**Kick-off: powered elbow exoskeleton for the right arm**

Our therapy partners treat patients who can't move the elbow or forearm unaided. They want a wearable exoskeleton that bends and straightens the elbow, turns the forearm, and records both angles. Plan on 20 a year.

**Motion and load**
- Elbow: 0 to 120° at 16°/s. Forearm rotation: 60° each way at 12°/s.
- Lift 1 kg at the hand, 300 mm from the elbow, forearm level. This represents the limp forearm of a 70 kg patient.
- Net torque in daily use: 3.6 N m at the elbow, 1 N m in rotation. Short peaks against a stiff arm: 10.6 and 6.3 N m.
- Slow guided repetitions; pauses of up to 30 s between lifts are acceptable.

**On the patient**
- No more than 1.1 kg carried by the arm.
- No more than 70 mm proud of the upper arm's outer side, and no rigid parts between upper arm and trunk.
- Upper-arm girths from 280 to 330 mm. Forearm length is set by hand, without tools at the hand end.
- No drive noise beside the patient.
- Surfaces resting on the patient or clothing stay at or below 48 °C, even if a control output hangs on.
- Mechanical stops at both ends of both motions. With the power cut, neither joint may lock.

**Surroundings**
- Dry treatment room, about 22 °C; contact with sweat and clothing.
- Power comes from the clinic's 24 V, 40 A supply, standing apart. Draw no more than 270 W.
- Control and logging run on a PC over USB.
- Parts that wear must be replaceable in our own workshop.

**Cost**
- Aim for €3,000 in parts and shop time per device. There is no budget for production tooling.

Choice of drive, materials, processes and suppliers is open. Report any target you can't meet rather than trimming it.

**Design reasoning**

The elbow sets the scale. One kilogram at 300 mm is 2.94 N m. I allow 0.41 kg for the device's own forearm, centred 160 mm out, which adds 0.64 N m. The drive must therefore hold 3.58 N m net on a level forearm, and 10.6 N m briefly. At 16°/s that is only about 1 W of mechanical power, so force, weight and noise matter more than power.

A geared motor at the elbow is the obvious choice. A 0.1 N m motor needs about 133:1 to reach 10.6 N m at 80% efficiency. I would allow 0.4 kg for it and 0.2 kg for a second one at the wrist, which leaves 0.5 kg for the whole frame, and the gears run beside the patient. Remote motors pulling cables would save the weight but keep some noise in the room and the price of two servo axes. I choose nickel-titanium wires, which shorten by about 4% when current heats them. They are silent, cheap by the metre, and run in Bowden sheaths that hang off the arm. The price is heat and slowness, and the brief tolerates pauses.

## Eight wires against five

A 0.51 mm wire pulls 35.6 N for a long life and 118 N at most. It takes about 14 N to stretch again when cold, so each wire I add burdens its opponent. A sheath bent through 280° at a friction of 0.05 loses a factor of e^0.244 = 1.28.

The drum carries its lines at 30 mm radius, so 120° takes 63 mm of line. With eight flexion and five extension wires, the net torque at full flexion is (8 × 35.6 / 1.28 − 5 × 14 × 1.28) × 0.03 − 0.35 for the return spring = 3.64 N m. Seven and four give 3.34 N m, too little. Eight and four lift well but can't straighten the arm within the long-life pull: 4 × 35.6 / 1.28 = 111 N against 8 × 14 × 1.28 = 143 N. Five give 139 N, and the spring and the weight of the device's forearm add about 6 N when the upper arm leans 12° back. A 40 mm drum radius would save wires, but it needs 84 mm of free line above the elbow and a drum over 80 mm across.

Current sets the wire length. About 1.7 m would give the stroke, but eight such wires draw 26 A. At 4.3 Ω/m, eight of 4 m make 2.15 Ω: 11.2 A, or 268 W. The five extension wires are 3.75 m long and draw 7.4 A.

## Carrying the pull on one side of the arm

With no rigid parts allowed next to the trunk, one link runs down the outer side. Both sheaths end in a crossbar 120.5 mm above the axis, which leaves the line fittings room to travel. The lines run 26 and 22 mm in front of the link's middle and bend it at every stroke: 222 × 26 + 90 × 22 = 7,750 N mm. At the slot, the 15.5 × 6 mm section has a modulus of 93 mm³, so this bending makes 83 MPa before the slot end's own stress rise. I use 6 mm 7075-T6 there, and 3 mm for the forearm plate and rail.

The crossbar sits on a saddle held by one M3 screw through a round hole in the link, so it can't creep down a slot. At peak the lines push 455 and 90 N, and the saddle heels over its lower edge, 5 mm from the screw: (455 × 23 + 90 × 19) / 5 = 2.4 kN. A class 12.9 screw tightened to 3.2 kN exceeds that, but a quarter less through scatter would use up the margin, and the upper edge can gape sooner. The saddle's foot must reach further below the screw.

The elbow housing is milled from 6061 with its bearing hub in one piece, and the hub reaches inside the drum. Two 698 bearings sit 14.5 mm apart, so the line planes lie almost over the front one. It carries about (222 × 16 + 90 × 12) / 14.5 = 320 N in daily use, against some 900 N static. A flange stops extension at −3.5° and a 5 mm steel pin in the housing, running in a notch of the forearm plate, stops flexion at 122°. A Hall sensor reads a magnet in the shaft's inner end.

The wires are live, so 1.2 mm aramid tendons join them to the drum and insulate it. The flexion tendon loops over a small sheave held by a wing nut, so a therapist can release it by hand.

## Turning the hand without a shaft

The forearm fills its own axis of rotation, so the hand rides in an arc that slides inside an open ring. A closed ring would have to be threaded over the hand. The ring leaves 82° open on the inner side.

Three 3.6 m wires pull each way at 53.6 mm radius: (3 × 35.6 / 1.28 − 3 × 14 × 1.28) × 0.0536 = 1.59 N m. The ropes' uneven pull, 83.4 − 53.8 = 29.6 N, presses the arc on its track, and at a friction of 0.2 that takes 0.32 N m, which leaves 1.27 N m. Two wires would leave 1.06 × 0.8 = 0.85 N m, too little. The 6.3 N m peak asks (6.3 / 0.8 / 0.0536 + 53.8) × 1.28 / 3 = 86 N of each wire. The stroke of 112 mm is 3.1% of their length. Near the hand the line must turn through 15 mm bends, where a 0.51 mm wire would see 1.7% bending strain. There I use a cold 1 mm bronze rope, spliced to the wires beyond an in-line adjuster and away from the patient. The three wires draw 4.7 A. A 5 A fuse or a single 5 A contact would run at its limit, so the fuse is rated 7.5 A and two ways of the wrist connector share the current. A membrane potentiometer in the ring reads the angle.

## What twenty a year allows

With no tooling budget, cuffs, ring, arc, covers and box are sintered in PA12. That allows curved rope channels and strap bars in one piece, at the cost of 0.35 mm of play on each track face. Link, plate and rail are laser-cut. Housing, saddle and crossbar are milled, while drum, shaft, spacers and terminals start on the lathe. Bearings, buckle, brace, adjusters, plugs and fasteners are bought.

The box on the upper arm holds a power board with four switched channels, fused at 15, 10 and 7.5 A, and a controller board on isolated USB. A cut-out that needs no firmware drops the actuators for the stop button, a sheath jacket over 48 °C, or 14 s of full heating at the elbow. Thermistors also sit on the wires. The controller heats only one actuator at any instant, and only while its opponent is below 48 °C. The elbow sheaths and most leads hang in a loose bundle in front of the patient, and the rotation sheaths drop from beneath the forearm. All four end in far terminals on the floor.

Assembly starts with stop pins, bearings and spacers in the housing, then circlip, shaft and spring. The drum goes on at the extension stop, where the spring is slack. Link, cuffs, crossbar, box, rail and ring follow. No actuator is glued into its seats, and the thread locker on the flexion wires' stud yields to a spanner, so a worn one can be changed.

## Check against the brief

- **Stops:** met. The elbow stops at −3.5° and 122°, rotation at 62° each way. **Range:** to be tested. With the upper arm plumb, the last degrees to straight take 143 × 1.28 / 5 = 37 N a wire, just over the long-life pull. Both elbow sheaths must be re-laid to bend through 260° at most, which brings it to 35 N.
- **1 kg at 300 mm:** not shown. The level forearm has 3.73 N m available for 3.58 N m, but only 3.3 N m at a sheath friction of 0.06.
- **Torque:** on paper 3.6 N m at the elbow and 1.27 N m in rotation. At that higher friction, a factor of 1.34, just 3.2 and 1.0 N m would be left, so both torques are to be tested, and the sheaths led with less bend if they fall short. The peaks are to be tested. They take 73 N a wire at the elbow and (6.3 / 0.0536 + 3 × 14 × 1.28) × 1.28 / 3 = 73 N in rotation before the track's friction, 86 N with it, and the one in rotation twists the rail by up to about 12°.
- **Speed:** to be tested. From cold I expect about 6 s before the elbow moves.
- **Pauses of 30 s:** missed by the device alone, at an estimated 41 s in still air. A separate 24 V fan, with its own fuse and hand switch, is to be supplied with it to blow on the sheaths. This should bring the pause to 19 s, to be tested from where the fan will stand and with the sheaths' spacer sleeve on. The therapist runs it only while the flexion wires are off, as they leave just 2 W.
- **Mass:** 950 g estimated against 1.1 kg; to be weighed.
- **Width:** met. The box lid stands 60 mm off the arm, against 70 mm, and only straps, sleeves and flexible cables pass the inner side.
- **Girth:** to be tested on arms. **Forearm length:** met, with wing screws at the ring.
- **Noise:** met by the device, which has no motor. The fan must stand apart, and what the patient hears of it is to be checked.
- **48 °C:** close in normal use and to be tested. With a hung output I expect 55 to 62 °C briefly after the trip, so this is missed. Where the elbow sheaths can lie on the patient they need an open spacer sleeve, its thickness to be found with an output hung on; it may lengthen the pause.
- **No locking:** not shown. Just after a power cut the hot wires still hold the joint, and only the flexion line has a release. The extension and rotation lines need one too, and the force is to be measured hot. Straightening the arm by hand against cold flexion wires can take 143 N × 0.03 = 4.3 N m until the wing nut is released. Turning the hand against cold wires takes 53.8 N × 0.0536 × 1.2 = 3.5 N m, with the track's friction.
- **Power:** 268 W of 270 W for the flexion wires, the largest load, at nominal resistance. That is too close to call met: the draw is to be measured, and the controller must chop the current if it is higher. Heating three rotation wires as well would make 24 V × 15.9 A = 382 W, so the controller switches on only one actuator at any instant, which slows combined movements. **USB:** the isolated link is drawn; control and logging on the PC have still to be shown.
- **Replaceable wear parts:** met. Wires, sheaths and tendons can be taken out; straps must be resewn, and pads and the sensor strip glued anew.
- **Sweat and clothing:** open. The bare aluminium must be anodised, and the insulation round the 24 V ropes at the hand tested damp.
- **Cost:** not costed, so the €3,000 stays open until parts and shop time are added up. Wire instead of servo drives, laser-cut plates and sintered nylon serve it.

Some limits remain to be dealt with. Extension has about 2 N in hand at the straight arm, and an empty device on a plumb upper arm would exceed the long-life pull until the elbow sheaths are re-laid. The ring reaches 313 mm from the elbow, short for tall patients, and there the payload uses up the flexion margin. The buyer must say how long a forearm to fit; a longer rail would need more flexion pull. Above the elbow, short lengths of both the flexion and the extension wires run bare at up to 90 °C and 24 V. They need a guard: a vented, insulating cover from crossbar to drum, within the 70 mm and clear of the lines' travel, that opens by hand at the wing nut. Without it the 48 °C limit is missed there too. Its fastening has still to be worked out, and so has its shape round the leads' slack loops, the extension wires' loose tail and the forearm's sweep.

This cover, the spacer sleeve and the fan are not in the model that follows yet. Nor are the saddle's longer foot, the re-laid elbow sheaths, the releases for the extension and rotation lines, and the anodising of the bare aluminium. All of these must be in place before release.

design.py (build123d, millimetres) builds the pieces and their assembly, and ends with product, the parts list, where each made piece names the folder of its shop programs. Its other words: bodies: what moves as one, the first standing still; joins: how the copies of a body hold; joints: a tree, each at 0 in the pose drawn; couples: gears, screws, belts and cables; springs: their two ends; cables: drawn only; order: each copy with the way it comes from, and how far; show: about six seconds of the product at work; stands: false if it is held, hung or bolted down; mounted: what a wall, door or bench holds; slings: cloth or cord fast to two bodies; carries: the load of its use; yearly: how many are made in a year; spec: the ratings, loads, sizes and flows of such a product; turn: leaves its place by turning; drives: what moves each axis; tools: tool points with their payload. Part 1 of 4:

FILE: design.py
"""Wearable elbow exoskeleton, moved by shape-memory-alloy (SMA) wires in Bowden sheaths: elbow flexion and forearm rotation."""

import math

from build123d import *


# Flat pieces lie in XY, with +z away from the arm. Cuffs and rings have the limb along z and their link toward +x.
ELBOW_HEIGHT = 345
LEAN = 12
FLEXED = 43
ELBOW_RANGE = 120
TWIST_RANGE, TWISTED = 60, -7
PLATE, LINK_T = 3, 6  # forearm plate and rail; the upper link, which both lines bend at every stroke
SLOT = 4.5  # for M4
CLEAR = {2.2: 2.4, 3: 3.4, 4: 4.5, 5: 5.5}  # clearance holes
SINK = {3: 6.8, 4: 9}  # countersinks for ISO 10642
PILOT, STOP_PILOT = 1.7, 2.3  # for 2.2 and 2.9 mm tapping screws
INSERT_HOLE_DEPTH = 7
PIN_PRESS, GLUE_GAP = 0.02, 0.2  # pins sit in holes reamed so much under; a printed socket that is glued is so much over

# Elbow housing: x forward, y up the arm, from the elbow axis
HOUSING_REAR, HOUSING_FRONT, HOUSING_BOTTOM, HOUSING_TOP = -46.5, 22, -30, 60.5
HOUSING_BACK, HOUSING_FACE, LAND_FACE, FLANGE_FACE = -12, -2.5, -0.5, 2
FLANGE_EDGE = ((-31.7, HOUSING_BOTTOM), (-37.3, HOUSING_TOP))  # its lower corner stops extension at -3.5 degrees
LAND_EDGE = ((11, HOUSING_TOP), (-34, 6))
FLANGE_HOLES, FLANGE_HOLE_D, FLANGE_SINK_D = ((-41, 5), (-41, -5)), 2.5, 3.6
STOP_PIN_AT, STOP_PIN_D, STOP_PIN_LENGTH = (1, 44), 5, 10  # backs up the flexion stop, at 131 degrees
STOP_R, STOP_ANGLE, STOP_RANGE, STOP_NOTCH = 21.5, 150, (-5, 122), 5.6  # a second pin, in a notch of the forearm plate, stops flexion first
SPRING_WELL_D, SPRING_WELL_FLOOR = 34, -3
LEG_ANGLE, LEG_GROOVE, LEG_GROOVE_LENGTH = 50, 5, 33
SENSOR_WELL_D, SENSOR_WELL_FLOOR = 30, -10
PLUG_BAY_W, PLUG_BAY_TO = 10, 27  # room for the encoder's plug and its wires
POCKET_FLOOR, POCKET_R = -5, 3.5
POCKETS = (((-43.5, -26), (-18.5, -26), (-18.5, -1), (-25, 5), (-25, 19), (-14.5, 24), (-14.5, 57.5), (-33, 57.5), (-33, 47), (-43.5, 47)),
           ((7, 20), (19, 20), (19, 47), (7, 47)))
LINK_SCREWS, LINK_SUNK, LINK_TAPPED = ((0, 35), (0, 53)), 1, 5.5  # the link lies in a shallow seat
COVER_SCREWS = ((-39, 53), (15, 53), (-13, -24))
TAPPED_DEPTH = 6.5

# Inner cover and encoder
COVER_OUTLINE = ((-45, -29), (8, -29), (20, -14), (27, 6), (26, 19), (28, 30), (24, 38), (25.5, 46), (21.5, 70), (-13, 66), (-23, 58), (-45, 58))
COVER_BACK, COVER_WALL = -21.5, 2
ENCODER_SIDE, ENCODER_THICK, ENCODER_Z = 26, 1, -15
ENCODER_SCREWS = ((-10, -10), (10, 10))
ENCODER_PLUG_AT = (-7, 9)  # the middle of header and plug
ENCODER_LANE, ENCODER_WAY = -7, (3.6, 2)  # its cable runs behind the link

# The housing's hub, its bearings and the shaft
HUB_D, HUB_FRONT, HUB_LIP_D, HUB_LEAD_IN = 24, 15, 16.5, 0.4
BEARING_BORE, BEARING_D, BEARING_W, BEARING_RING_D = 8, 19, 6, 11.5  # 698ZZ
BEARING_Z = (-7, 7.5)
CIRCLIP_T, CIRCLIP_LUG, CIRCLIP_B, CIRCLIP_HOLE, CIRCLIP_GROOVE, CIRCLIP_GAP, CIRCLIP_SLOT = 1, 4.1, 2.2, 2, 20, 5, 1.1  # DIN 472, 19 x 1
SPACER_BORE, SPACER_PLAY = 16, 0.1
BELLY_D, BELLY_SETBACK = 15.6, 1.5  # keeps the inner spacer on the axis until the shaft is in
SHAFT_HEAD_D, SHAFT_HEAD, SHAFT_THREAD_DEPTH, SHAFT_PRESS, SHAFT_SHORT = 10.5, 4, 10, 0.006, 0.3
SHAFT_AF, SHAFT_HEX = 9, 2.5  # a socket holds the shaft while the axle bolt is turned
SHAFT_FLAT, FLAT_PLAY, FLAT_RELIEF = 3.3, 0.05, (4.6, 2.5)  # clocks the shaft and its magnet to the drum
MAGNET_D, MAGNET_H, MAGNET_SEAT_D = 6, 2.5, 6.1

# Pulley drum: angles from the forearm
LINE_R, DRUM_D, DRUM_H, DRUM_FACE = 30, 61, 16, 3
DRUM_BORE, DRUM_BOSS_D, DRUM_SCREW_R = 43, 11, 25.5
DRUM_SCREW_ANGLES = (95, 30, -20, -95)  # uneven, so that the plate fits one way only
FLEXION_Z, EXTENSION_Z = 12, 8  # planes of the two lines
GROOVE_W, GROOVE_CUTTER, TENDON_D = 1.4, 16, 1.2
# Both tendons, of aramid braid, are hitched from outside round one pin in the rim, where their wrap is shortest: a slack one has little wrap left to
#   lose, and is drawn back into its groove
ANCHOR_ANGLE, ANCHOR_R, ANCHOR_PIN_D, ANCHOR_PIN_LENGTH = -68, 27.5, 2, 14
ANCHOR_POCKET_R, ANCHOR_POCKET_W, ANCHOR_CUTTER = 24.8, 2.5, 20
FLEXION_GROOVE, EXTENSION_GROOVE = (ANCHOR_ANGLE, 100), (-225, 60)
TAIL_SLOT, TAIL_SLOT_W, TAIL_SLOT_R = (40, 124), 4, 28.3  # takes the extension tendon's spare end; the sheave rides on the rim beside it
TUCK_ANGLE, TUCK_D = 122, 1.5  # the hole that this end is tucked into
INDEX_ANGLE, INDEX_Z, INDEX_D, INDEX_LENGTH, INDEX_HOLE = -136, 16.5, 2.5, 8, (2.4, 4.5)  # the white pin in the rim

# Return spring
SPRING_WIRE, SPRING_R, SPRING_TURNS, SPRING_PITCH, SPRING_Z = 1.6, 14.5, 4.2, 2.6, -2.1
SPRING_LEGS, SPRING_PRELOAD = (24, 21), 3  # at the extension stop it is slack, so that the drum drops over its leg there
LEG_NOTCH, LEG_NOTCH_LENGTH, LEG_NOTCH_TO = 4.4, 20.5, 9.9
MOVING_LEG_ANGLE = LEG_ANGLE + 180 - FLEXED + 90 + 360 * SPRING_TURNS

# Upper link, saddle, crossbar and box bracket
LINK_W, LINK_FROM, LINK_TO = 20, 27, 222
LINK_SLOTS = ((61, 109), (148, 204))  # between them the crossbar's screw has a round hole, so that the lines can't draw it down
BAR_LENGTH, BAR_H, BAR_Y, BAR_BACK, BAR_FRONT = 106, 10, 120.5, 3, 17
BAR_COUNTERBORE, BAR_COUNTERBORE_DEPTH, LOCK_DEPTH = 6, 5, 4
DOWEL_X, DOWEL_D, DOWEL_DEPTH, DOWEL_PLAY = 13.5, 3, 5, 0.05
CLIP_SCREW_AT = (-16, 12)  # on the crossbar's top, holds the lead clip
SADDLE_W, SADDLE_H, SADDLE_R, SADDLE_NOTCH, SADDLE_CHEEK = 36, 19, 5.5, 5, 3.5
BRACKET_T, BRACKET_R, BRACKET_ANGLE, BRACKET_RISE, BRACKET_FROM, BRACKET_KNEE = 2, 2, 30, 6, 127, 137  # behind the box
BRACKET_SCREWS = (160, 215)  # the upper one lies flush in the link's back, where the cuff slides over it
TONGUE_PLAY = 0.3  # of the bracket's lower end under the saddle

# The two elbow lines: x at the crossbar, and lean from the link; lengths run up each line from the crossbar's middle
FLEXION_X, FLEXION_LEAN = 29, 4.2
EXTENSION_X, EXTENSION_LEAN = -46, 16
TRAVEL = math.radians(LINE_R)  # mm of line a degree
TERMINAL_THREAD, TERMINAL_AF, TERMINAL_HEX, TERMINAL_NECK_D, TERMINAL_NECK = 11.5, 7, 7, 6, 3
TERMINAL_RELIEF, TERMINAL_LEAD_IN = 1.5, 0.5
TERMINAL_BORE, TERMINAL_SOCKET, TERMINAL_SOCKET_DEPTH, TERMINAL_AT = 2.5, 3.4, 8, 7  # the socket grips the sheath's plastic jacket, under the tape
SHEATH_D, LINER_D, LINER_BORE, WIRE_D = 3.5, 2, 1.3, 0.51
FLEXOR_COUNT, FLEXOR_LENGTH, EXTENSOR_COUNT, EXTENSOR_LENGTH = 8, 4000, 5, 3750  # wires in parallel in each elbow sheath; their length sets the current
WIRES_D = 1.7
ROTATOR_COUNT, ROTATOR_LENGTH = 3, 3600  # likewise in each rotation sheath
TRIO_D = 1.1
WIRE_LINER = (2.4, 2)  # outside and bore, round all SMA wires; the ropes run in the thinner liner
SHEATH_STUB = 21.5  # held straight by the terminal
FLEXION_LINER, FLEXION_WIRES = -23, 1  # the liners end short of the fittings at the elbow's stops
EXTENSION_LINER, EXTENSION_WIRES = -13, 29
COUPLER_AT, COUPLER_AF, COUPLER_LENGTH, CRIMP_LENGTH, STUD = -92, 5.5, 10, 11, 4
EYE_REACH, EYE_D, EYE_T, EYE_SHANK = 8.5, 8, 2, (5, 2.2)  # a fork, which holds the sheave in line with the wires
SHEAVE_D, SHEAVE_ROOT_D, SHEAVE_T = 12, 8, 3  # the tendon's loop lies in its groove; the wing nut frees it
CLAMP_AT, CLAMP_D, CLAMP_TILT, CLAMP_ENDS = -45.5, 7, 30, (-7, 6)  # it stands square to its line, as it does under pull
CLAMP_ANVIL, CLAMP_THREAD_FROM, CLAMP_MOUTH = -0.5, 0.9, 2.6  # the hole's floor, in which the cross hole leaves a bed for the wires
CLAMP_SCREW, CLAMP_TIP = 10, (2, 1.5)  # the screw's brass tip presses them on it
BRIDLE_Z, BRIDLE_ROOT_D, BRIDLE_W, BRIDLE_LENGTH = 3, 5.8, 1.2, 11  # the tendon's two loops, one on each side of the wires
FLEXION_SLEEVE_AT, FLEXION_SLEEVE_LEAN, FLEXION_WRAP, FLEXION_TAPE = (29, 144), -5.7, 21, 130
EXTENSION_SLEEVE_AT, EXTENSION_SLEEVE_LEAN = (-56.5, 152.5), 29
WRAP_D, WRAP_PITCH, FLEXION_TAPE_D, EXTENSION_TAPE_D = 8, 2.5, 6.5, 5.5
CAP_D, CAP_LENGTH, CAP_THREAD, CAP_BORE, CAP_SOCKET_D, CAP_SOCKET, CAP_CRIMP, CRIMP_D = 10, 40, 13, 2.1, 4.1, 10, 8, 4
# A thermistor's bead lies along the wires near their far crimp, where they hardly move; a sleeve shrinks it onto them, over thermal paste. It hangs in a
#   window through the cap, and touches nothing of it
SENSOR_D, SENSOR_LENGTH, SENSOR_Z, SENSOR_WINDOW, SHRINK_WALL, SHRINK_LENGTH, SHRINK_GRIP = 0.8, 1.4, 20, 5, 0.15, 2, 0.04
JACKET_SENSOR_AT = (60, 8, 12)  # a second bead lies on each sheath's jacket: so far into the flexion tape and the extension tape, and before a rotation terminal
FAR_ENDS = ((182, 135, 0, 55), (162, 140, 0, 55))
# Each rotation sheath is parted for an in-line adjuster, which lies on the floor: x, y, turn. Screwed out, it takes up 25 mm, and its nut locks it
ADJUSTER_AT, HOT_RUN = ((-95, 108, -102), (-98, 92, -102)), 235
ADJUSTER_D, ADJUSTER_THREAD, ADJUSTER_OUT, ADJUSTER_NUT, ADJUSTER_END, ADJUSTER_SOCKET, ADJUSTER_BORE = 10, 36, 3, (8, 2.7), 10, (3.6, 8), 2.1

# Cuffs and straps
CUFF_R, CUFF_WALL, CUFF_W, CUFF_SEAT = 52, 4, 42, 59  # seat: from the arm's axis to the link
CUFF_SPAN, CUFF_NOTCH, CUFF_BAR = 56, 41, 47.5  # degrees
STRAP_BAR_D = 5
CUFF_Y, CUFF_SCREW_PITCH = (94.5, 174), 16
RIB_W, RIB_H, LINK_PLAY = 6.5, 4, 0.4
LOWER_CUFF_RISE, NUT_BAY = 6.5, (8.5, 5, 8)  # the lower cuff slides so far under the saddle and round the crossbar's nut
WINDOW_AT, WINDOW_SIZE, WINDOW_ANGLE = (23.5, 4), (15, 5), 30
FOREARM_CUFF_X, FOREARM_CUFF_SEAT, FOREARM_CUFF_LIP = 88, 60, 5.5
FOREARM_CUFF_SPAN, FOREARM_CUFF_NOTCH, FOREARM_CUFF_BAR = 43, 22, 29
STRAP_W, STRAP_T, STRAP_SLOT, STRAP_PLAY = 25, 1.5, 26, 0.1
# The arm straps are faced with loop pile, so that the hook tape on their tails catches anywhere: they close on arms of 250 to 370 mm girth
HOOK_T, HOOK_SPAN, TAIL_END = 1.5, (-208, -65), -212
FLAP_ANGLE, FLAP_R, FLAP_END = 102, 6, (6, 67)  # the sewn end stands off in front, clear of the buckle at full flexion
PAD_T, PAD_W, PAD_SPAN = 3, 38, 28
ARM_R = CUFF_R - PAD_T
FOREARM_AXIS, FOREARM_R = (-3, -16), 45  # in the forearm cuff
BUCKLE_AT, BUCKLE_TILT = (-5.1, 29.8), 7
PLUG_BARS, PLUG_WINDOW = ((9.7, 6.4), (16.4, 2.6)), 5  # its ladder lock: the middle bar, and the lower end bar
BUCKLE_W, BUCKLE_H, BUCKLE_L, BUCKLE_SOCKET, BUCKLE_SLOT, BUCKLE_BAR, BUCKLE_WALL, BUCKLE_RING = 31, 8, 49, 31, 3.5, 3.2, 1.4, 6
# Elbow sleeve: x, y, z, heading, radius
SLEEVE = ((0, 116, -76, -90, 49), (0, 94, -76, -90, 49), (0, 68, -76, -90, 49), (4, 34, -74, -90, 47), (2, 0, -73, -88, 48), (5, -33, -72, -68, 49),
          (24, -57, -69, -50, 47), (48, -75, -66, -47, 45))
FOREARM_SLEEVE = (SLEEVE[-1], (67, -95, -66, -47, 45), (92, -118, -65, -42, 44), (119, -141, -63, -40.5, 42))
SLEEVE_T = 2
SLEEVE_TAB, SLEEVE_TAB_Z = ((-44, 72), (-55, 72), (-75, 26), (-41, 15)), -66

# Forearm plate and rail
LOBE_R, LOBE_X, LOBE_CORNER, TAIL_TO, TAIL_SLOT_X, PLATE_BORE = 30, 45, 9, 134, (49, 126), 36
RAIL_AT, RAIL_ANGLE = 121, 6.5  # beyond the wing nut the rail runs toward the thumb
RAIL_W, RAIL_FROM, RAIL_TO, RAIL_SLOT_TO, RAIL_ROOT = 29, -10, 214.5, 203, (57, 74)
GUARD_X, GUARD_LIP, GUARD_WALL = (-12, 82), (17, 4.5), 2.2

# Hand ring: z runs toward the elbow from its near face, angles from the rail toward the thumb
RING_X, RING_SEAT, RING_R, RING_BORE_R, RING_W, RING_SPAN = 163, 61, 56.5, 50, 28, (-153, 125)
RING_SCREW_Z, RING_PAD_W, RING_PAD_END = (0, -22), 19, 6
TRACK_MIDDLE, TRACK_Z, TRACK_MOUTH, TRACK_W, TRACK_R, TRACK_PLAY = -19, -11, 8, 13, (51.8, 54.5), 0.35  # run in with dry PTFE
ARC_R, ARC_BORE_R, ARC_BAND, ARC_SPAN, ARC_MIDDLE = 49.3, 42.5, 9, 71, TRACK_MIDDLE + TWISTED
TONGUE_SPAN, RIB_SPAN = 37, 66.5  # the T tongue passes the ring's gap; the plain rib that runs on from it carries the ropes and keeps the arc from cocking
TWIST_STOP = TWIST_RANGE + 2  # at the T slot's end one way, at the stop screw the other
STOP_SCREW_ANGLE, STOP_SCREW_R, STOP_SCREW_LENGTH = TRACK_MIDDLE - TWIST_STOP - RIB_SPAN - 1.6, 53.2, 25  # it bears in both walls of the track
# Each three rotation wires end in a 7 x 19 bronze rope, which stays cold and bears the bends. Its groove runs out through the rib's end; the track shuts it in,
#   so that it can't leave the groove when slack
ROPE_D, ROPE_R, ROPE_GROOVE, ROPE_LEAVES, ARC_ANCHOR, NIPPLE, NIPPLE_R = 1, 53.6, 1.4, 6, 63.5, (3, 3.5), 52.5
ROPES = [(sense, TRACK_Z + 1.7 * sense) for sense in (-1, 1)]  # its sense and its plane, beside the track's middle
# It runs free and straight through a window until it is clear of the track. There the liner butts, and both bends lie in the liner, walled all round
ROPE_FREE, ROPE_WINDOW, CHANNEL_D, CHANNEL_WALL, LUG_BEND = 17.7, 1.6, 2.2, 1.2, 15
ROPE_TURN = (-0.5, 0.72, 0.48)  # the heading between the bends: outward, onward, toward the elbow
COLD_END, SPLICE = 35, (1.6, 8)  # with the rope paid right out, its butt splice with the wires is still so far beyond the adjuster; the splice's sleeve
LUG_D, LUG_Z = 8, (-4, 16)  # a boss for each sheath; the lower one stands beside the rail
FERRULE_D, FERRULE_SOCKET, FERRULE_LENGTH, FERRULE_Z = 4.2, 4.1, 12, 8
POT_Z, POT_W, POT_T, POT_SPAN, POT_LANE, POT_LEAD_Z = -23.5, 7, 0.5, 66, -6, -19
WIPER_ANGLE, WIPER_D, WIPER_LENGTH, WIPER_COLLAR, WIPER_PIN, WIPER_STROKE = 26, 4, 10.7, (4.6, 1), 2.8, 2.7  # from the arc's middle; it sits at half stroke
# The back of the hand lies in a cradle in the arc's bore, lined with hook tape, and a strap across the palm draws it in
CRADLE_SPAN, CRADLE_TO, ARC_HOOK_SPAN, ARC_HOOK_T, ARC_HOOK_Z = 60, 4, 58, 1, -10
HORN_SPAN, HAND_BAR_ANGLE, HAND_BAR_R, HAND_STRAP_W, HAND_STRAP_Z = 76.5, 72.5, 45.1, 20, -13.5
PALM_R, HAND_HOOK_SPAN, HAND_SEAM = (26, 45), (148, 208), 125  # the strap's radii at the hand's edges and across the palm; its hook tape; its sewn end
JUMPER_R, LEAD_WAY = 45.4, 1.6
# Wrist brace: x along the rail, rise, shift toward the rail, half height, half width
GRIP, GRIP_X = (0, 6, 38.5, 30.5), (RING_X - CRADLE_TO, 187)  # where it is strapped into the cradle
BRACE_WRIST = ((72, -7, 2, 41, 41), (96, -6, 2, 40, 38), (124, -3, 2, 38, 34), (148, -0.5, 4.5, 38, 31.5), (GRIP_X[0], *GRIP))
BRACE_HAND = ((GRIP_X[1], *GRIP), (204, 9, 7, 41, 28), (218, 17, 8, 40, 24))
BRACE = BRACE_WRIST + BRACE_HAND
BRACE_T, BRACE_STRAP_X, BRACE_STRAP_W, PIPING_D, SEAM_ANGLE = 3, (87, 136), 20, 5, 52
PALM_STRAP_X, PALM_STRAP_W, PALM_STRAP_SPAN, PALM_RING = 207, 13, (-100, 72), 64  # the third strap, beyond the ring
THUMB_AT, THUMB_R, THUMB_RISE, THUMB_LEAN = (-5, 39, -36), 11, 1, (35, 65)

# Control box: y along it, z from its back
BOX_LEAN, BOX_AT = 13, (43.8, 147)
BOX_W, BOX_L, BOX_H, BOX_WALL, BOX_CORNER = 38, 139.5, 32, 2, (3.5, 6.5)  # the power leads bend over in 8 mm above their plugs
PANEL_X, PANEL_Y, PANEL_T, PANEL_RIM = (-19, 14), (55.5, 142.5), 2, 4
LID_POSTS = ((11.5, 134), (-11.5, 61), (13, 8.5))
BOOT_X, BOOT_Z, BOOT_NECK, BOOT_FLANGE = -2, 27, 7, 9.5
SUPPLY_D, USB_D = 5, 4  # each boot grips its own cable
LEAD_NOTCH_X, LEAD_NOTCH, LEAD_SLOT_X, LEAD_SLOT = -12.3, (9, 8), 5.5, (9, 10, 9)
TIE_BLOCK, TIE_WAY, TIE_BLOCKS = (6, 6.5, 5), (3, 1.6), ((-11.8, 134.8, 21.5), (6, 4.7, 14))  # a cable tie holds the leads at each outlet
BOARD_W, BOARD_T, BOARD_Z, BOARD_HOLE = 32, 1.6, 6, 2.2
CONTROLLER_L, CONTROLLER_Y, POWER_L, POWER_Y = 46, 35, 66, 97
CONNECTORS = {"VH": (3.96, 3.9, 8.5, 16.5), "PH": (2, 3.9, 4.5, 8), "GH": (1.25, 4.5, 4.25, 7.3), "SH": (1, 3, 6.3, 2.9)}  # JST: pitch, end length, mated depth, mated height
FUSE_HOLDER, FUSE_CAP = (22, 12, 10), (16, 14, 7)  # behind the supply plug
HEADER_PIN_Y, HEADER_PIN_HOLE = 0.55, 1.7
# reference: series, ways, x, y; no two plugs on a board are alike
POWER_PLUGS = {"J1": ("VH", 5, 0, 27), "J2": ("VH", 4, -2, 14), "J3": ("VH", 2, -2, 2.5), "J4": ("VH", 3, -2, -8.5), "J5": ("GH", 10, 0, -29), "J6": ("PH", 2, -1, -23)}
CONTROLLER_PLUGS = {"J1": ("PH", 4, -2, -19), "J2": ("PH", 6, 7.5, -12.5), "J3": ("PH", 8, -5.5, 12.5), "J4": ("PH", 3, -10.5, -12.5), "J5": ("GH", 10, 0, 19),
                    "J6": ("GH", 8, 8, 6)}

UPPER = Pos(0, 0, ELBOW_HEIGHT) * Rot(0, -LEAN, 0) * Rot(90, 0, 0)
FORE = UPPER * Rot(0, 0, FLEXED - 90)
RAIL = FORE * Pos(RAIL_AT, 0) * Rot(0, 0, RAIL_ANGLE)
RING = RAIL * Pos(RING_X, 0, -PLATE - RING_SEAT) * Rot(0, -90, 0)
FOREARM_CUFF = FORE * Pos(FOREARM_CUFF_X, 0, -PLATE - FOREARM_CUFF_SEAT) * Rot(0, -90, 0)
LINK_FRONT = HOUSING_BACK + LINK_SUNK
LINK_BACK = LINK_FRONT - LINK_T
CUFFS = [UPPER * Location(Plane((0, y, LINK_BACK - CUFF_SEAT), x_dir=(0, 0, 1), z_dir=(0, 1, 0))) for y in CUFF_Y]
FLEXION_AXIS = Pos(FLEXION_X, BAR_Y, FLEXION_Z) * Rot(0, 0, FLEXION_LEAN) * Rot(-90, 0, 0)
EXTENSION_AXIS = Pos(EXTENSION_X, BAR_Y, EXTENSION_Z) * Rot(0, 0, EXTENSION_LEAN) * Rot(-90, 0, 0)
BOX_SEAT = Rot(0, 0, BOX_LEAN) * Pos(*BOX_AT, LINK_FRONT + BRACKET_RISE + BRACKET_T)
BOX = UPPER * BOX_SEAT
FLIP = Rot(180, 0, 0)
UP = (Align.CENTER, Align.CENTER, Align.MIN)
DOWN = (Align.CENTER, Align.CENTER, Align.MAX)


def polar(radius, angle):
    return radius * math.cos(math.radians(angle)), radius * math.sin(math.radians(angle))


def at_height(z):
    return Plane.XY.offset(z)


def rounded(points, radius):
    with BuildSketch() as sketch:
        Polygon(*points, align=None)
        fillet(sketch.vertices(), radius)
    return sketch.sketch if sketch.face().normal_at().Z > 0 else Sketch([-sketch.face()])


def sector(r0, r1, start, end):
    with BuildSketch() as sketch:
        with BuildLine():
            CenterArc((0, 0), r0, 0, end - start)
            CenterArc((0, 0), r1, 0, end - start)
            Line((r0, 0), (r1, 0))
            Line(polar(r0, end - start), polar(r1, end - start))
        make_face()
    return Rot(0, 0, start) * sketch.sketch


def layer(sketch, z0, z1):
    """A sketch's solid between two heights."""
    with BuildPart() as slab:
        extrude(Pos(0, 0, z0) * sketch, z1 - z0, dir=(0, 0, 1))
    return slab.part


def turned(profile):
    """A solid of revolution about z through points (diameter, z)."""
    with BuildPart() as piece:
        with BuildSketch(Plane.XZ):
            Polygon(*[(d / 2, z) for d, z in profile], align=None)
        revolve(axis=Axis.Z)
    return piece.part


def tube(outside, bore, z0, z1):
    return turned([(bore, z0), (outside, z0), (outside, z1), (bore, z1)])


def leg_slot(angle, width, length, side):
    """The slot for a spring leg that leaves the coil along a tangent; the leg lies on one flank."""
    with BuildSketch() as sketch:
        with Locations(Rot(0, 0, angle) * Pos(length / 2, side * (SPRING_R + SPRING_WIRE / 2 - width / 2))):
            SlotCenterToCenter(length, width)
    return sketch.sketch


# ---- Elbow

def housing_outline():
    with BuildSketch() as sketch:
        with Locations((HOUSING_REAR, HOUSING_BOTTOM)):
            Rectangle(HOUSING_FRONT - HOUSING_REAR, HOUSING_TOP - HOUSING_BOTTOM, align=Align.MIN)
        fillet(sketch.vertices().group_by(Axis.Y)[0].sort_by(Axis.X)[-1], 20)
        fillet([v for v in sketch.vertices() if v.X < HOUSING_REAR + 1 or v.Y > HOUSING_TOP - 1], 5)
    return sketch.sketch


def beyond(a, b, length):
    return tuple(Vector(b) + (Vector(b) - Vector(a)).normalized() * length)[:2]


def housing_land():
    """All that lies in front of the rear flange."""
    low, high = beyond(*FLANGE_EDGE[::-1], 5), beyond(*FLANGE_EDGE, 5)
    with BuildSketch() as sketch:
        Polygon(low, (HOUSING_FRONT + 5, low[1]), (HOUSING_FRONT + 5, high[1]), high, align=None)
    return sketch.sketch


def housing_face():
    """The three-cornered field between flange and land."""
    flange, land = (Axis((*a, 0), Vector(b) - Vector(a)) for a, b in (FLANGE_EDGE, LAND_EDGE))
    with BuildSketch() as sketch:
        Polygon(flange.intersect(land), beyond(*LAND_EDGE[::-1], 14), beyond(*FLANGE_EDGE, 11), align=None)
        fillet(sketch.vertices(), 2.2)
    return sketch.sketch


def link_seat():
    with BuildSketch() as sketch:
        with Locations((0, LINK_FROM - LINK_PLAY)):
            RectangleRounded(LINK_W + LINK_PLAY, HOUSING_TOP + 8 - LINK_FROM, 4, align=(Align.CENTER, Align.MIN))
    return sketch.sketch


def plug_bay():
    with BuildSketch() as sketch:
        with Locations((ENCODER_PLUG_AT[0], PLUG_BAY_TO)):
            RectangleRounded(PLUG_BAY_W, PLUG_BAY_TO - ENCODER_PLUG_AT[1] + 4, POCKET_R, align=(Align.CENTER, Align.MAX))
    return sketch.sketch


STOP_PINS = (STOP_PIN_AT, polar(STOP_R, STOP_ANGLE))
STOP_PIN_FLOOR, HUB_LIP = FLANGE_FACE - STOP_PIN_LENGTH, BEARING_Z[1] + BEARING_W


def make_housing():
    with BuildPart() as housing:
        add(layer(housing_outline(), HOUSING_BACK, FLANGE_FACE))
        add(layer(housing_land(), LAND_FACE, FLANGE_FACE), mode=Mode.SUBTRACT)
        add(layer(housing_face(), HOUSING_FACE, FLANGE_FACE), mode=Mode.SUBTRACT)
        add(layer(leg_slot(LEG_ANGLE, LEG_GROOVE, LEG_GROOVE_LENGTH, 1), SPRING_WELL_FLOOR, 0), mode=Mode.SUBTRACT)
        with Locations((0, 0, SPRING_WELL_FLOOR)):
            Cylinder(SPRING_WELL_D / 2, 5, align=UP, mode=Mode.SUBTRACT)
        with Locations((0, 0, SENSOR_WELL_FLOOR)):
            Cylinder(SENSOR_WELL_D / 2, 5, align=DOWN, mode=Mode.SUBTRACT)
        add(layer(plug_bay(), HOUSING_BACK, SENSOR_WELL_FLOOR), mode=Mode.SUBTRACT)
        with Locations((0, 0, HUB_FRONT)):  # the hub: one seat for both bearings, between a lip and a circlip
            Cylinder(HUB_D / 2, HUB_FRONT - SPRING_WELL_FLOOR, align=DOWN)
            Hole(HUB_LIP_D / 2)
        with Locations((0, 0, SENSOR_WELL_FLOOR)):
            Cylinder(BEARING_D / 2, HUB_LIP - SENSOR_WELL_FLOOR, align=UP, mode=Mode.SUBTRACT)
            Cone(BEARING_D / 2 + HUB_LEAD_IN, BEARING_D / 2, HUB_LEAD_IN, align=UP, mode=Mode.SUBTRACT)
        with Locations((0, 0, BEARING_Z[0])):
            Cylinder(CIRCLIP_GROOVE / 2, CIRCLIP_SLOT, align=DOWN, mode=Mode.SUBTRACT)
        for pocket in POCKETS:
            add(layer(rounded(pocket, POCKET_R), HOUSING_BACK, POCKET_FLOOR), mode=Mode.SUBTRACT)
        add(layer(link_seat(), HOUSING_BACK, LINK_FRONT), mode=Mode.SUBTRACT)
        with Locations(at_height(FLANGE_FACE)):
            with Locations(*FLANGE_HOLES):
                CounterSinkHole(FLANGE_HOLE_D / 2, FLANGE_SINK_D / 2, counter_sink_angle=90)
            with Locations(*STOP_PINS):
                Cylinder((STOP_PIN_D - PIN_PRESS) / 2, STOP_PIN_LENGTH, align=DOWN, mode=Mode.SUBTRACT)
        with Locations(*[(x, y, LINK_FRONT) for x, y in LINK_SCREWS]):
            Cylinder(2, LINK_TAPPED, align=UP, mode=Mode.SUBTRACT)
        with Locations(*[(x, y, HOUSING_BACK) for x, y in COVER_SCREWS]):
            Cylinder(1.5, TAPPED_DEPTH, align=UP, mode=Mode.SUBTRACT)
    return housing.part


def make_inner_cover():
    outline = rounded(COVER_OUTLINE, 4)
    with BuildPart() as cover:
        add(layer(outline, COVER_BACK, HOUSING_BACK))
        fillet(cover.edges().group_by(Axis.Z)[0], 1.5)
        add(layer(rounded(((-43, -27), (6, -27), (19, -10), (19, 58), (-20, 58), (-24, 56), (-43, 56)), 2), COVER_BACK + COVER_WALL, HOUSING_BACK),
            mode=Mode.SUBTRACT)
        with Locations((0, 0, COVER_BACK + 1)):
            with Locations(*COVER_SCREWS):
                Cylinder(4.6, HOUSING_BACK - COVER_BACK - 1, align=UP)
            with Locations(*ENCODER_SCREWS):
                Cylinder(2.6, ENCODER_Z - COVER_BACK - 1, align=UP)
            with Locations((ENCODER_PLUG_AT[0] + 2, ENCODER_PLUG_AT[1] - 4)):  # backs the board where the plug is pushed in
                Cylinder(1.5, ENCODER_Z - COVER_BACK - 1, align=UP)
        with Locations((0, HOUSING_TOP, HOUSING_BACK)):
            Box(LINK_W + LINK_PLAY, 30, HOUSING_BACK - LINK_BACK + 0.3, align=DOWN, mode=Mode.SUBTRACT)  # the link passes here
            with Locations((ENCODER_LANE, 0)):
                Box(ENCODER_WAY[0], 30, HOUSING_BACK - LINK_BACK + ENCODER_WAY[1] + 0.3, align=DOWN, mode=Mode.SUBTRACT)
        with Locations(*[Pos(x, y, COVER_BACK) * FLIP for x, y in COVER_SCREWS]):
            CounterSinkHole(CLEAR[3] / 2, SINK[3] / 2, counter_sink_angle=90)
        with Locations(*ENCODER_SCREWS):
            Cylinder(PILOT / 2, 50, mode=Mode.SUBTRACT)
    return cover.part


SPACER_LENGTH = BEARING_Z[1] - BEARING_Z[0] - BEARING_W
OUTER_SPACER, INNER_BORE = (BEARING_D - SPACER_PLAY, SPACER_BORE), BEARING_BORE + SPACER_PLAY


def make_outer_spacer():
    return tube(*OUTER_SPACER, 0, SPACER_LENGTH)


def make_inner_spacer():
    """The axle bolt clamps it and both inner rings between the shaft's head and the drum's boss."""
    with BuildPart() as spacer:
        Cylinder(DRUM_BOSS_D / 2, SPACER_LENGTH, align=UP)
        with Locations((0, 0, BELLY_SETBACK)):
            Cylinder(BELLY_D / 2, SPACER_LENGTH - 2 * BELLY_SETBACK, align=UP)
        Hole(INNER_BORE / 2)
    return spacer.part


DRUM_FLOOR = PLATE + DRUM_H - DRUM_FACE
SHAFT_END = DRUM_FLOOR - SHAFT_SHORT


def shaft_profile():
    seat, back = BEARING_Z[0], BEARING_Z[0] - SHAFT_HEAD
    journal, spigot, step = BEARING_BORE + SHAFT_PRESS, BEARING_BORE - 0.04, BEARING_Z[1] + BEARING_W
    return [(SHAFT_HEAD_D - 0.6, back), (SHAFT_HEAD_D, back + 0.3), (SHAFT_HEAD_D, seat), (journal, seat), (journal, step - 0.3), (spigot, step),
            (spigot, SHAFT_END - 0.4), (spigot - 0.8, SHAFT_END)]


def make_shaft():
    back = BEARING_Z[0] - SHAFT_HEAD
    with BuildPart() as shaft:
        add(turned([(0, back), *shaft_profile(), (0, SHAFT_END)]))
        with Locations((0, 0, SHAFT_END)):
            Cylinder(2.5, SHAFT_THREAD_DEPTH, align=DOWN, mode=Mode.SUBTRACT)  # M5
        with Locations((0, 0, back)):
            Cylinder(MAGNET_SEAT_D / 2, MAGNET_H, align=UP, mode=Mode.SUBTRACT)
        with BuildSketch(at_height(back)):
            Circle(SHAFT_HEAD_D)
            RegularPolygon(SHAFT_AF / 2, 6, major_radius=False, mode=Mode.SUBTRACT)
        extrude(amount=SHAFT_HEX, mode=Mode.SUBTRACT)
        with Locations((SHAFT_FLAT, 0, HUB_LIP - SHAFT_SHORT)):
            Box(BEARING_BORE, BEARING_BORE, BEARING_BORE, align=(Align.MIN, Align.CENTER, Align.MIN), mode=Mode.SUBTRACT)
    return shaft.part


def groove(floor_r, span):
    """What a disc cutter sweeps along the drum's rim."""
    with BuildSketch() as sketch:
        with BuildLine(mode=Mode.PRIVATE) as path:
            CenterArc((0, 0), floor_r + GROOVE_CUTTER / 2, span[0], span[1] - span[0])
        SlotArc(path.line.edge(), GROOVE_CUTTER)
    return sketch.sketch


def shaft_seat():
    """Round, with a flat whose corners are relieved for the cutter."""
    flat = SHAFT_FLAT + FLAT_PLAY
    with BuildSketch() as sketch:
        Circle(BEARING_BORE / 2)
        with Locations((flat, 0)):
            Rectangle(BEARING_BORE, BEARING_BORE, align=(Align.MIN, Align.CENTER), mode=Mode.SUBTRACT)
        with Locations((flat - FLAT_RELIEF[1] / 2, 0)):
            SlotCenterToCenter(*FLAT_RELIEF, rotation=90)
    return sketch.sketch


DRUM_SCREWS = [polar(DRUM_SCREW_R, angle) for angle in DRUM_SCREW_ANGLES]
DRUM_GROOVES = ((LINE_R - TENDON_D / 2, FLEXION_GROOVE, FLEXION_Z, GROOVE_W), (LINE_R - TENDON_D / 2, EXTENSION_GROOVE, EXTENSION_Z, GROOVE_W),
                (TAIL_SLOT_R, TAIL_SLOT, EXTENSION_Z, TAIL_SLOT_W))
DRUM_BOSS_Z = HUB_LIP
ANCHOR_AT = polar(ANCHOR_R, ANCHOR_ANGLE)
TUCK = Rot(0, 0, TUCK_ANGLE) * Pos(DRUM_D / 2, 0, EXTENSION_Z) * Rot(0, 90, 0)
INDEX = Rot(0, 0, INDEX_ANGLE) * Pos(DRUM_D / 2, 0, INDEX_Z) * Rot(0, 90, 0)


def make_drum():
    front = PLATE + DRUM_H
    with BuildPart() as drum:
        with Locations((0, 0, PLATE)):
            Cylinder(DRUM_D / 2, DRUM_H, align=UP)
        chamfer(drum.edges().group_by(Axis.Z)[-1], 0.4)
        add(tube(DRUM_BORE, DRUM_BOSS_D, PLATE, DRUM_FLOOR), mode=Mode.SUBTRACT)
        with Locations((0, 0, DRUM_BOSS_Z)):
            Cylinder(DRUM_BOSS_D / 2, DRUM_H, align=DOWN, mode=Mode.SUBTRACT)
        add(layer(shaft_seat(), DRUM_BOSS_Z, DRUM_FLOOR), mode=Mode.SUBTRACT)
        with Locations((0, 0, front)):
            Hole(CLEAR[5] / 2)
        add(layer(leg_slot(MOVING_LEG_ANGLE, LEG_NOTCH, LEG_NOTCH_LENGTH, -1), PLATE, LEG_NOTCH_TO), mode=Mode.SUBTRACT)
        for floor_r, span, z, width in DRUM_GROOVES:
            add(layer(groove(floor_r, span), z - width / 2, z + width / 2), mode=Mode.SUBTRACT)
        with Locations(*[(x, y, PLATE) for x, y in DRUM_SCREWS]):
            Cylinder(1.5, TAPPED_DEPTH, align=UP, mode=Mode.SUBTRACT)
        with Locations(*[(*polar(ANCHOR_POCKET_R + ANCHOR_CUTTER / 2, ANCHOR_ANGLE), z) for z in (FLEXION_Z, EXTENSION_Z)]):
            Cylinder(ANCHOR_CUTTER / 2, ANCHOR_POCKET_W, mode=Mode.SUBTRACT)
        with Locations((*ANCHOR_AT, PLATE)):  # the forearm plate shuts the pin in
            Cylinder((ANCHOR_PIN_D + DOWEL_PLAY) / 2, ANCHOR_PIN_LENGTH + 0.1, align=UP, mode=Mode.SUBTRACT)
        with Locations(TUCK):
            Cylinder(TUCK_D / 2, 10, align=DOWN, mode=Mode.SUBTRACT)
        with Locations(INDEX):
            Cylinder(INDEX_HOLE[0] / 2, INDEX_HOLE[1], align=DOWN, mode=Mode.SUBTRACT)
    return drum.part


def spring_legs():
    """For each leg: where it leaves the coil, its heading and its length."""
    turn = 360 * SPRING_TURNS
    return ((Vector(SPRING_R, 0), Vector(0, -1), SPRING_LEGS[0]),
            (Vector(*polar(SPRING_R, turn), SPRING_PITCH * SPRING_TURNS), Vector(polar(1, turn + 90)), SPRING_LEGS[1]))


def make_return_spring():
    with BuildPart() as spring:
        coil = Edge.make_helix(SPRING_PITCH, SPRING_PITCH * SPRING_TURNS, SPRING_R)
        with BuildSketch(Plane(coil @ 0, z_dir=coil % 0)):
            Circle(SPRING_WIRE / 2)
        sweep(path=coil, is_frenet=True)
        for root, heading, length in spring_legs():
            extrude(spring.faces().filter_by(GeomType.PLANE).sort_by_distance(root)[0], length, dir=heading)
    return spring.part

# ---- Upper arm

def link_outline():
    with BuildSketch() as sketch:
        with Locations((0, (LINK_FROM + LINK_TO) / 2)):
            RectangleRounded(LINK_W, LINK_TO - LINK_FROM, 4)
        for start, end in LINK_SLOTS:
            with Locations((0, (start + end) / 2)):
                SlotCenterToCenter(end - start, SLOT, rotation=90, mode=Mode.SUBTRACT)
    return sketch.sketch


LINK_SINKS = [(x, y, 4) for x, y in LINK_SCREWS] + [(0, BRACKET_SCREWS[1], 3)]


def make_upper_link():
    with BuildPart() as link:
        extrude(link_outline(), LINK_T)
        for x, y, size in LINK_SINKS:
            with Locations(Pos(x, y) * FLIP):
                CounterSinkHole(CLEAR[size] / 2, SINK[size] / 2, counter_sink_angle=90)
        with Locations((0, BAR_Y, LINK_T)):
            Hole(CLEAR[3] / 2)
    return link.part


BAR_BOTTOM = BAR_Y - BAR_H / 2
LOCK_SCREWS = (Pos(FLEXION_X, BAR_Y, BAR_FRONT), Pos(EXTENSION_X, BAR_Y, BAR_BACK) * FLIP)
CLIP_SEAT = Pos(CLIP_SCREW_AT[0], BAR_Y + BAR_H / 2, CLIP_SCREW_AT[1]) * Rot(-90, 0, 0)
DOWELS = ((-DOWEL_X, BAR_Y), (DOWEL_X, BAR_Y))


def crossbar_outline():
    with BuildSketch() as sketch:
        with Locations((0, BAR_Y)):
            RectangleRounded(BAR_LENGTH, BAR_H, 1.5)
    return sketch.sketch


def make_crossbar():
    with BuildPart() as bar:
        add(layer(crossbar_outline(), BAR_BACK, BAR_FRONT))
        with Locations((0, BAR_Y, BAR_FRONT)):
            CounterBoreHole(CLEAR[3] / 2, BAR_COUNTERBORE / 2, BAR_COUNTERBORE_DEPTH)
        with Locations(*[(x, y, BAR_BACK) for x, y in DOWELS]):
            Cylinder((DOWEL_D + DOWEL_PLAY) / 2, DOWEL_DEPTH + 0.5, align=UP, mode=Mode.SUBTRACT)
        with Locations(FLEXION_AXIS, EXTENSION_AXIS):
            Cylinder(2.5, 2 * BAR_H, mode=Mode.SUBTRACT)  # M5 for the terminals
        with Locations(*LOCK_SCREWS):
            Cylinder(1.25, LOCK_DEPTH, align=DOWN, mode=Mode.SUBTRACT)  # M2.5
        with Locations(CLIP_SEAT):
            Cylinder(1.5, TAPPED_DEPTH, align=DOWN, mode=Mode.SUBTRACT)
    return bar.part


def saddle_outline():
    with BuildSketch() as sketch:
        with Locations((0, BAR_BOTTOM + SADDLE_H / 2)):
            Rectangle(SADDLE_W, SADDLE_H)
        fillet(sketch.vertices().group_by(Axis.Y)[-1], SADDLE_R)
    return sketch.sketch


def saddle_notch():
    with BuildSketch() as sketch:
        with Locations((0, BAR_BOTTOM + SADDLE_H)):
            SlotOverall(18, SADDLE_NOTCH, rotation=90)
    return sketch.sketch


SADDLE_BACK, SADDLE_CHANNEL = LINK_FRONT - SADDLE_CHEEK, LINK_W + LINK_PLAY
TONGUE_ROOF = LINK_FRONT + BRACKET_T + TONGUE_PLAY


def tongue_pocket():
    with BuildSketch() as sketch:
        with Locations((0, BRACKET_FROM - 2)):
            RectangleRounded(SADDLE_CHANNEL, SADDLE_H, 2.5, align=(Align.CENTER, Align.MIN))
    return sketch.sketch


def make_saddle():
    with BuildPart() as saddle:
        add(layer(saddle_outline(), SADDLE_BACK, BAR_BACK))
        add(layer(saddle_notch(), SADDLE_BACK, BAR_BACK), mode=Mode.SUBTRACT)
        add(layer(tongue_pocket(), SADDLE_BACK, TONGUE_ROOF), mode=Mode.SUBTRACT)
        with Locations((0, BAR_Y, LINK_FRONT)):
            Box(SADDLE_CHANNEL, 4 * SADDLE_H, 10, align=DOWN, mode=Mode.SUBTRACT)  # its cheeks straddle the link
        with Locations((0, BAR_Y, BAR_BACK)):
            Hole(CLEAR[3] / 2)
            with Locations((-DOWEL_X, 0), (DOWEL_X, 0)):
                Cylinder((DOWEL_D - PIN_PRESS) / 2, DOWEL_DEPTH, align=DOWN, mode=Mode.SUBTRACT)
    return saddle.part


def band(wheels, thickness):
    """The section of a strip that runs round wheels (x, y, radius at its middle; + turns left), from the first point to the last."""
    legs = runs(wheels)
    with BuildSketch() as sketch:
        with BuildLine():
            for side in (-thickness / 2, thickness / 2):
                for k, (start, end, heading) in enumerate(legs):
                    shift = Vector(polar(side, heading + 90))
                    Line(start + shift, end + shift)
                    if k + 1 < len(legs):
                        TangentArc(end + shift, legs[k + 1][0] + Vector(polar(side, legs[k + 1][2] + 90)), tangent=polar(1, heading))
            for point, heading in ((legs[0][0], legs[0][2]), (legs[-1][1], legs[-1][2])):
                Line(point - Vector(polar(thickness / 2, heading + 90)), point + Vector(polar(thickness / 2, heading + 90)))
        make_face()
    return sketch.sketch


def runs(wheels):
    """Start, end and heading of each straight between two wheels."""
    legs = []
    for (x0, y0, r0), (x1, y1, r1) in zip(wheels, wheels[1:]):
        heading = math.degrees(math.atan2(y1 - y0, x1 - x0) - math.asin((r1 - r0) / math.hypot(x1 - x0, y1 - y0)))
        left = Vector(polar(1, heading + 90))
        legs.append((Vector(x0, y0) - left * r0, Vector(x1, y1) - left * r1, heading))
    return legs


def bracket_wheels():
    r, low = BRACKET_R + BRACKET_T / 2, LINK_FRONT + BRACKET_T / 2
    run = BRACKET_RISE / math.tan(math.radians(BRACKET_ANGLE)) + 2 * r * math.tan(math.radians(BRACKET_ANGLE / 2))
    return [(BRACKET_FROM, low, 0), (BRACKET_KNEE, low + r, r), (BRACKET_KNEE + run, low + BRACKET_RISE - r, -r), (LINK_TO, low + BRACKET_RISE, 0)]


def make_box_bracket():
    with BuildPart() as bracket:
        extrude(Plane.YZ * band(bracket_wheels(), BRACKET_T), LINK_W / 2, both=True)
        with Locations(*[(0, y) for y in BRACKET_SCREWS]):
            Cylinder(CLEAR[3] / 2, 40, mode=Mode.SUBTRACT)
    return bracket.part


BAR_R = CUFF_R + CUFF_WALL / 2  # the strap bars lie in the middle of the cuffs' wall


def cuff(span, notch, bar, seat, rib):
    half = (LINK_W + LINK_PLAY) / 2
    with BuildPart() as piece:
        with BuildSketch(at_height(-CUFF_W / 2)) as section:  # the shell, and a seat with two ribs that keep the link in line
            with Locations((seat + rib, 0)):
                Rectangle(seat + rib - CUFF_R + 4, 2 * (half + RIB_W), align=(Align.MAX, Align.CENTER))
            with Locations((seat, 0)):
                Rectangle(20, 2 * half, align=(Align.MIN, Align.CENTER), mode=Mode.SUBTRACT)
            fillet(section.vertices().group_by(Axis.X)[-1], 1.5)
            Circle(BAR_R, mode=Mode.SUBTRACT)
            add(sector(CUFF_R, CUFF_R + CUFF_WALL, -span, span))
        extrude(amount=CUFF_W)
        with Locations(*[Pos(seat, 0, side * CUFF_SCREW_PITCH / 2) * Rot(0, 90, 45) for side in (-1, 1)]):
            Hole(2.5)  # for M4 inserts
        fillet(piece.edges().filter_by(GeomType.LINE).filter_by(lambda e: abs(e.center().Y) > half + RIB_W + 1 and abs(e.length - CUFF_WALL) < 0.01), 3)
        for side in (-1, 1):  # a notch between two horns, and the bar that the strap goes round
            add(layer(sector(CUFF_R - 1, CUFF_R + CUFF_WALL + 1, *sorted((side * notch, side * 90))), -STRAP_SLOT / 2, STRAP_SLOT / 2), mode=Mode.SUBTRACT)
            with Locations(polar(BAR_R, side * bar)):
                Cylinder(STRAP_BAR_D / 2, STRAP_SLOT + 6)
    return piece.part


def make_lower_cuff():
    with BuildPart() as piece:
        add(cuff(CUFF_SPAN, CUFF_NOTCH, CUFF_BAR, CUFF_SEAT, RIB_H))
        with Locations((CUFF_SEAT, ENCODER_LANE)):
            Box(2 * ENCODER_WAY[1], ENCODER_WAY[0], CUFF_W, mode=Mode.SUBTRACT)
        with Locations((CUFF_SEAT, 0, CUFF_W / 2)):
            Box(RIB_H, 2 * SADDLE_W, LOWER_CUFF_RISE, align=(Align.MIN, Align.CENTER, Align.MAX), mode=Mode.SUBTRACT)
            Box(2 * NUT_BAY[2], NUT_BAY[0], NUT_BAY[1], align=DOWN, mode=Mode.SUBTRACT)
    return piece.part


def make_upper_cuff():
    with BuildPart() as piece:
        add(cuff(CUFF_SPAN, CUFF_NOTCH, CUFF_BAR, CUFF_SEAT, RIB_H))
        with BuildSketch(Plane.YZ):
            for side in (-1, 1):
                with Locations((side * WINDOW_AT[0], WINDOW_AT[1])):
                    SlotOverall(*WINDOW_SIZE, rotation=90 + side * WINDOW_ANGLE)
        extrude(amount=2 * CUFF_R, mode=Mode.SUBTRACT)
    return piece.part


def make_forearm_cuff():
    return cuff(FOREARM_CUFF_SPAN, FOREARM_CUFF_NOTCH, FOREARM_CUFF_BAR, FOREARM_CUFF_SEAT, FOREARM_CUFF_LIP)


def make_cuff_pad():
    return layer(sector(ARM_R, CUFF_R, -PAD_SPAN, PAD_SPAN), -PAD_W / 2, PAD_W / 2)


ROUND_BAR = STRAP_BAR_D / 2 + STRAP_PLAY + STRAP_T / 2
ROUND_BUCKLE, ROUND_RUNG, STRAP_PITCH = 3.4, BUCKLE_BAR / 2 + STRAP_PLAY + STRAP_T / 2, STRAP_T + STRAP_PLAY
STRAP_R = ARM_R + STRAP_PITCH  # the outside of an arm strap's first turn
BUCKLE_SEAT = Pos(*BUCKLE_AT) * Rot(0, 0, BUCKLE_TILT) * Rot(-90, 0, 0) * Rot(0, 0, 180)


def strap_end(wheel, angle):
    """Where a strap that lies on a wheel ends."""
    x, y = polar(wheel[2] + 0.1, angle)
    return wheel[0] + x, wheel[1] + y, 0


def arm_strap_wheels():
    """From the tail on its hook tape round the rear bar, round the arm and the front bar, where it is sewn and ends in a flap."""
    inner, outer, hooked = STRAP_R - STRAP_T / 2, STRAP_R + STRAP_T / 2 + STRAP_PLAY, STRAP_R + HOOK_T + STRAP_T / 2
    return [strap_end((0, 0, hooked), TAIL_END), (0, 0, hooked), (*polar(BAR_R, -CUFF_BAR), ROUND_BAR), (0, 0, -inner), (*polar(BAR_R, CUFF_BAR), ROUND_BAR),
            (0, 0, outer), (*polar(outer + FLAP_R + 0.2, FLAP_ANGLE), -FLAP_R), (*FLAP_END, 0)]


def make_hook_tape():
    return layer(sector(STRAP_R, STRAP_R + HOOK_T, *HOOK_SPAN), -STRAP_W / 2, STRAP_W / 2)


def in_buckle(x, z):
    return tuple((BUCKLE_SEAT * Pos(x, 0, z)).position)[:2]


def forearm_strap_wheels():
    """Sewn round the cuff's lower bar, under and round the forearm, round the plug's middle bar, and out under its end bar, where the loaded turn pinches it."""
    inner = FOREARM_R + STRAP_T / 2 + STRAP_PLAY
    outer = inner + STRAP_PITCH
    middle_bar, end_bar = (in_buckle(*bar) for bar in PLUG_BARS)
    ends = [strap_end((*FOREARM_AXIS, outer), angle) for angle in (-70, 175)]
    return [ends[0], (*FOREARM_AXIS, outer), (*polar(BAR_R, -FOREARM_CUFF_BAR), ROUND_BAR), (*FOREARM_AXIS, -inner), (*end_bar, ROUND_RUNG + STRAP_PITCH),
            (*middle_bar, ROUND_RUNG), (*end_bar, -ROUND_RUNG), (*FOREARM_AXIS, outer), ends[1]]


def buckle_loop_wheels():
    """A short loop from the cuff's upper bar to the buckle's socket; its ends are sewn together."""
    bar, socket = Vector(polar(BAR_R, FOREARM_CUFF_BAR)), Vector(in_buckle(BUCKLE_BAR / 2 - BUCKLE_SOCKET, BUCKLE_H / 2))
    along = (bar - socket).normalized()
    under = Vector(along.Y, -along.X)
    start, end = socket + along * 6 + under / 2, socket + along * 13.5 + under * ROUND_BUCKLE
    return [(start.X, start.Y, 0), (bar.X, bar.Y, ROUND_BAR), (socket.X, socket.Y, ROUND_BUCKLE), (end.X, end.Y, 0)]


def strap(wheels, width=STRAP_W):
    return layer(band(wheels, STRAP_T), -width / 2, width / 2)


def make_arm_strap():
    return strap(arm_strap_wheels())


def make_forearm_strap():
    return strap(forearm_strap_wheels())


def make_buckle_loop():
    return strap(buckle_loop_wheels())


def make_buckle_socket():
    deep = BUCKLE_SOCKET - 1.6 * BUCKLE_BAR - BUCKLE_SLOT  # the pocket for the prongs
    with BuildPart() as socket:
        with BuildSketch():
            with Locations((-BUCKLE_SOCKET / 2, 0)):
                RectangleRounded(BUCKLE_SOCKET, BUCKLE_W, 3)
            with Locations(*[(-BUCKLE_RING - 0.45 * (deep - BUCKLE_RING), side * BUCKLE_W * 0.62) for side in (-1, 1)]):
                Ellipse(0.42 * (deep - BUCKLE_RING), 0.27 * BUCKLE_W, mode=Mode.SUBTRACT)  # bays where fingers reach the prongs
        extrude(amount=BUCKLE_H)
        with BuildSketch(Plane.XZ):
            Polygon((0, 0), (0, BUCKLE_H), (-deep * 0.7, BUCKLE_H), (-BUCKLE_SOCKET, 0.72 * BUCKLE_H), (-BUCKLE_SOCKET, 0.28 * BUCKLE_H), (-deep * 0.7, 0),
                    align=None)
        extrude(amount=BUCKLE_W, both=True, mode=Mode.INTERSECT)
        with Locations((-deep / 2, 0, BUCKLE_H / 2)):
            Box(deep, 0.84 * BUCKLE_W, BUCKLE_H - 2 * BUCKLE_WALL, mode=Mode.SUBTRACT)
        with Locations((-BUCKLE_RING - 0.43 * (deep - BUCKLE_RING), 0, BUCKLE_H / 2)):
            Box(0.86 * (deep - BUCKLE_RING), BUCKLE_W + 1, BUCKLE_H - 2 * BUCKLE_WALL, mode=Mode.SUBTRACT)
        with Locations((-BUCKLE_SOCKET + BUCKLE_BAR + BUCKLE_SLOT / 2, 0)):
            Box(BUCKLE_SLOT, STRAP_SLOT, 3 * BUCKLE_H, mode=Mode.SUBTRACT)
    return socket.part


def make_buckle_plug():
    tip, base = BUCKLE_SOCKET - 1.6 * BUCKLE_BAR - BUCKLE_SLOT - 1, BUCKLE_L - BUCKLE_SOCKET
    arm, thick, catch = 0.42 * BUCKLE_W - 0.2, 0.09 * BUCKLE_W, -BUCKLE_RING - 0.2
    with BuildPart() as plug:
        with BuildSketch(at_height(BUCKLE_WALL + 0.2)):  # two prongs, each with a shoulder behind the socket's mouth
            Polygon((1, arm - thick), (1, arm), (catch, arm), (catch, BUCKLE_W / 2), ((catch - tip) / 2, 0.47 * BUCKLE_W), (-tip, 0.24 * BUCKLE_W),
                    (-tip, 0.17 * BUCKLE_W), ((catch - tip) / 2, arm - thick), align=None)
            mirror(about=Plane.XZ)
        extrude(amount=BUCKLE_H - 2 * BUCKLE_WALL - 0.4, dir=(0, 0, 1))
        with BuildSketch(Plane.XZ):  # its two cheeks, and the bars between them
            Rectangle(PLUG_WINDOW, BUCKLE_H, align=Align.MIN)
            with Locations(*PLUG_BARS):
                Circle(BUCKLE_BAR / 2 + 0.3)
            make_hull()
            with Locations((0.1, 0)):
                Rectangle(1, 3 * BUCKLE_H, align=(Align.MAX, Align.CENTER), mode=Mode.SUBTRACT)
        extrude(amount=BUCKLE_W / 2, both=True)
        with Locations((PLUG_WINDOW, 0)):
            Box(base, STRAP_SLOT, 3 * BUCKLE_H, align=(Align.MIN, Align.CENTER, Align.CENTER), mode=Mode.SUBTRACT)
        with Locations(*[Pos(x, 0, z) * Rot(90, 0, 0) for x, z in PLUG_BARS]):
            Cylinder(BUCKLE_BAR / 2, STRAP_SLOT + 1)
    return plug.part


def sleeve_body(rows, wall):
    return Solid.make_loft([Wire.make_circle(r - wall, Plane((x, y, z), x_dir=(0, 0, -1), z_dir=polar(1, heading))) for x, y, z, heading, r in rows])


def make_elbow_sleeve():
    with BuildPart() as sleeve:
        add(sleeve_body(SLEEVE, 0))
        add(layer(rounded(SLEEVE_TAB, 2), SLEEVE_TAB_Z - SLEEVE_T, SLEEVE_TAB_Z))  # its closing tab
        add(sleeve_body(SLEEVE, SLEEVE_T), mode=Mode.SUBTRACT)
    return sleeve.part


def make_forearm_sleeve():
    with BuildPart() as sleeve:
        add(sleeve_body(FOREARM_SLEEVE, 0))
        add(sleeve_body(FOREARM_SLEEVE, SLEEVE_T), mode=Mode.SUBTRACT)
    return sleeve.part


# ---- Forearm and hand

def stop_notch():
    """The way of the second stop pin, as the plate sees it; it opens into the plate's bore."""
    spare = math.degrees((STOP_NOTCH - STOP_PIN_D) / 2 / STOP_R)
    start, end = STOP_ANGLE + 90 - STOP_RANGE[1] + spare, STOP_ANGLE + 90 - STOP_RANGE[0] - spare
    with BuildSketch() as sketch:
        add(sector(PLATE_BORE / 2 - 1, STOP_R + STOP_NOTCH / 2, start, end))
        for angle in (start, end):
            with Locations(Rot(0, 0, angle) * Pos(STOP_R - STOP_NOTCH / 2, 0)):
                SlotCenterToCenter(STOP_NOTCH, STOP_NOTCH)
    return sketch.sketch
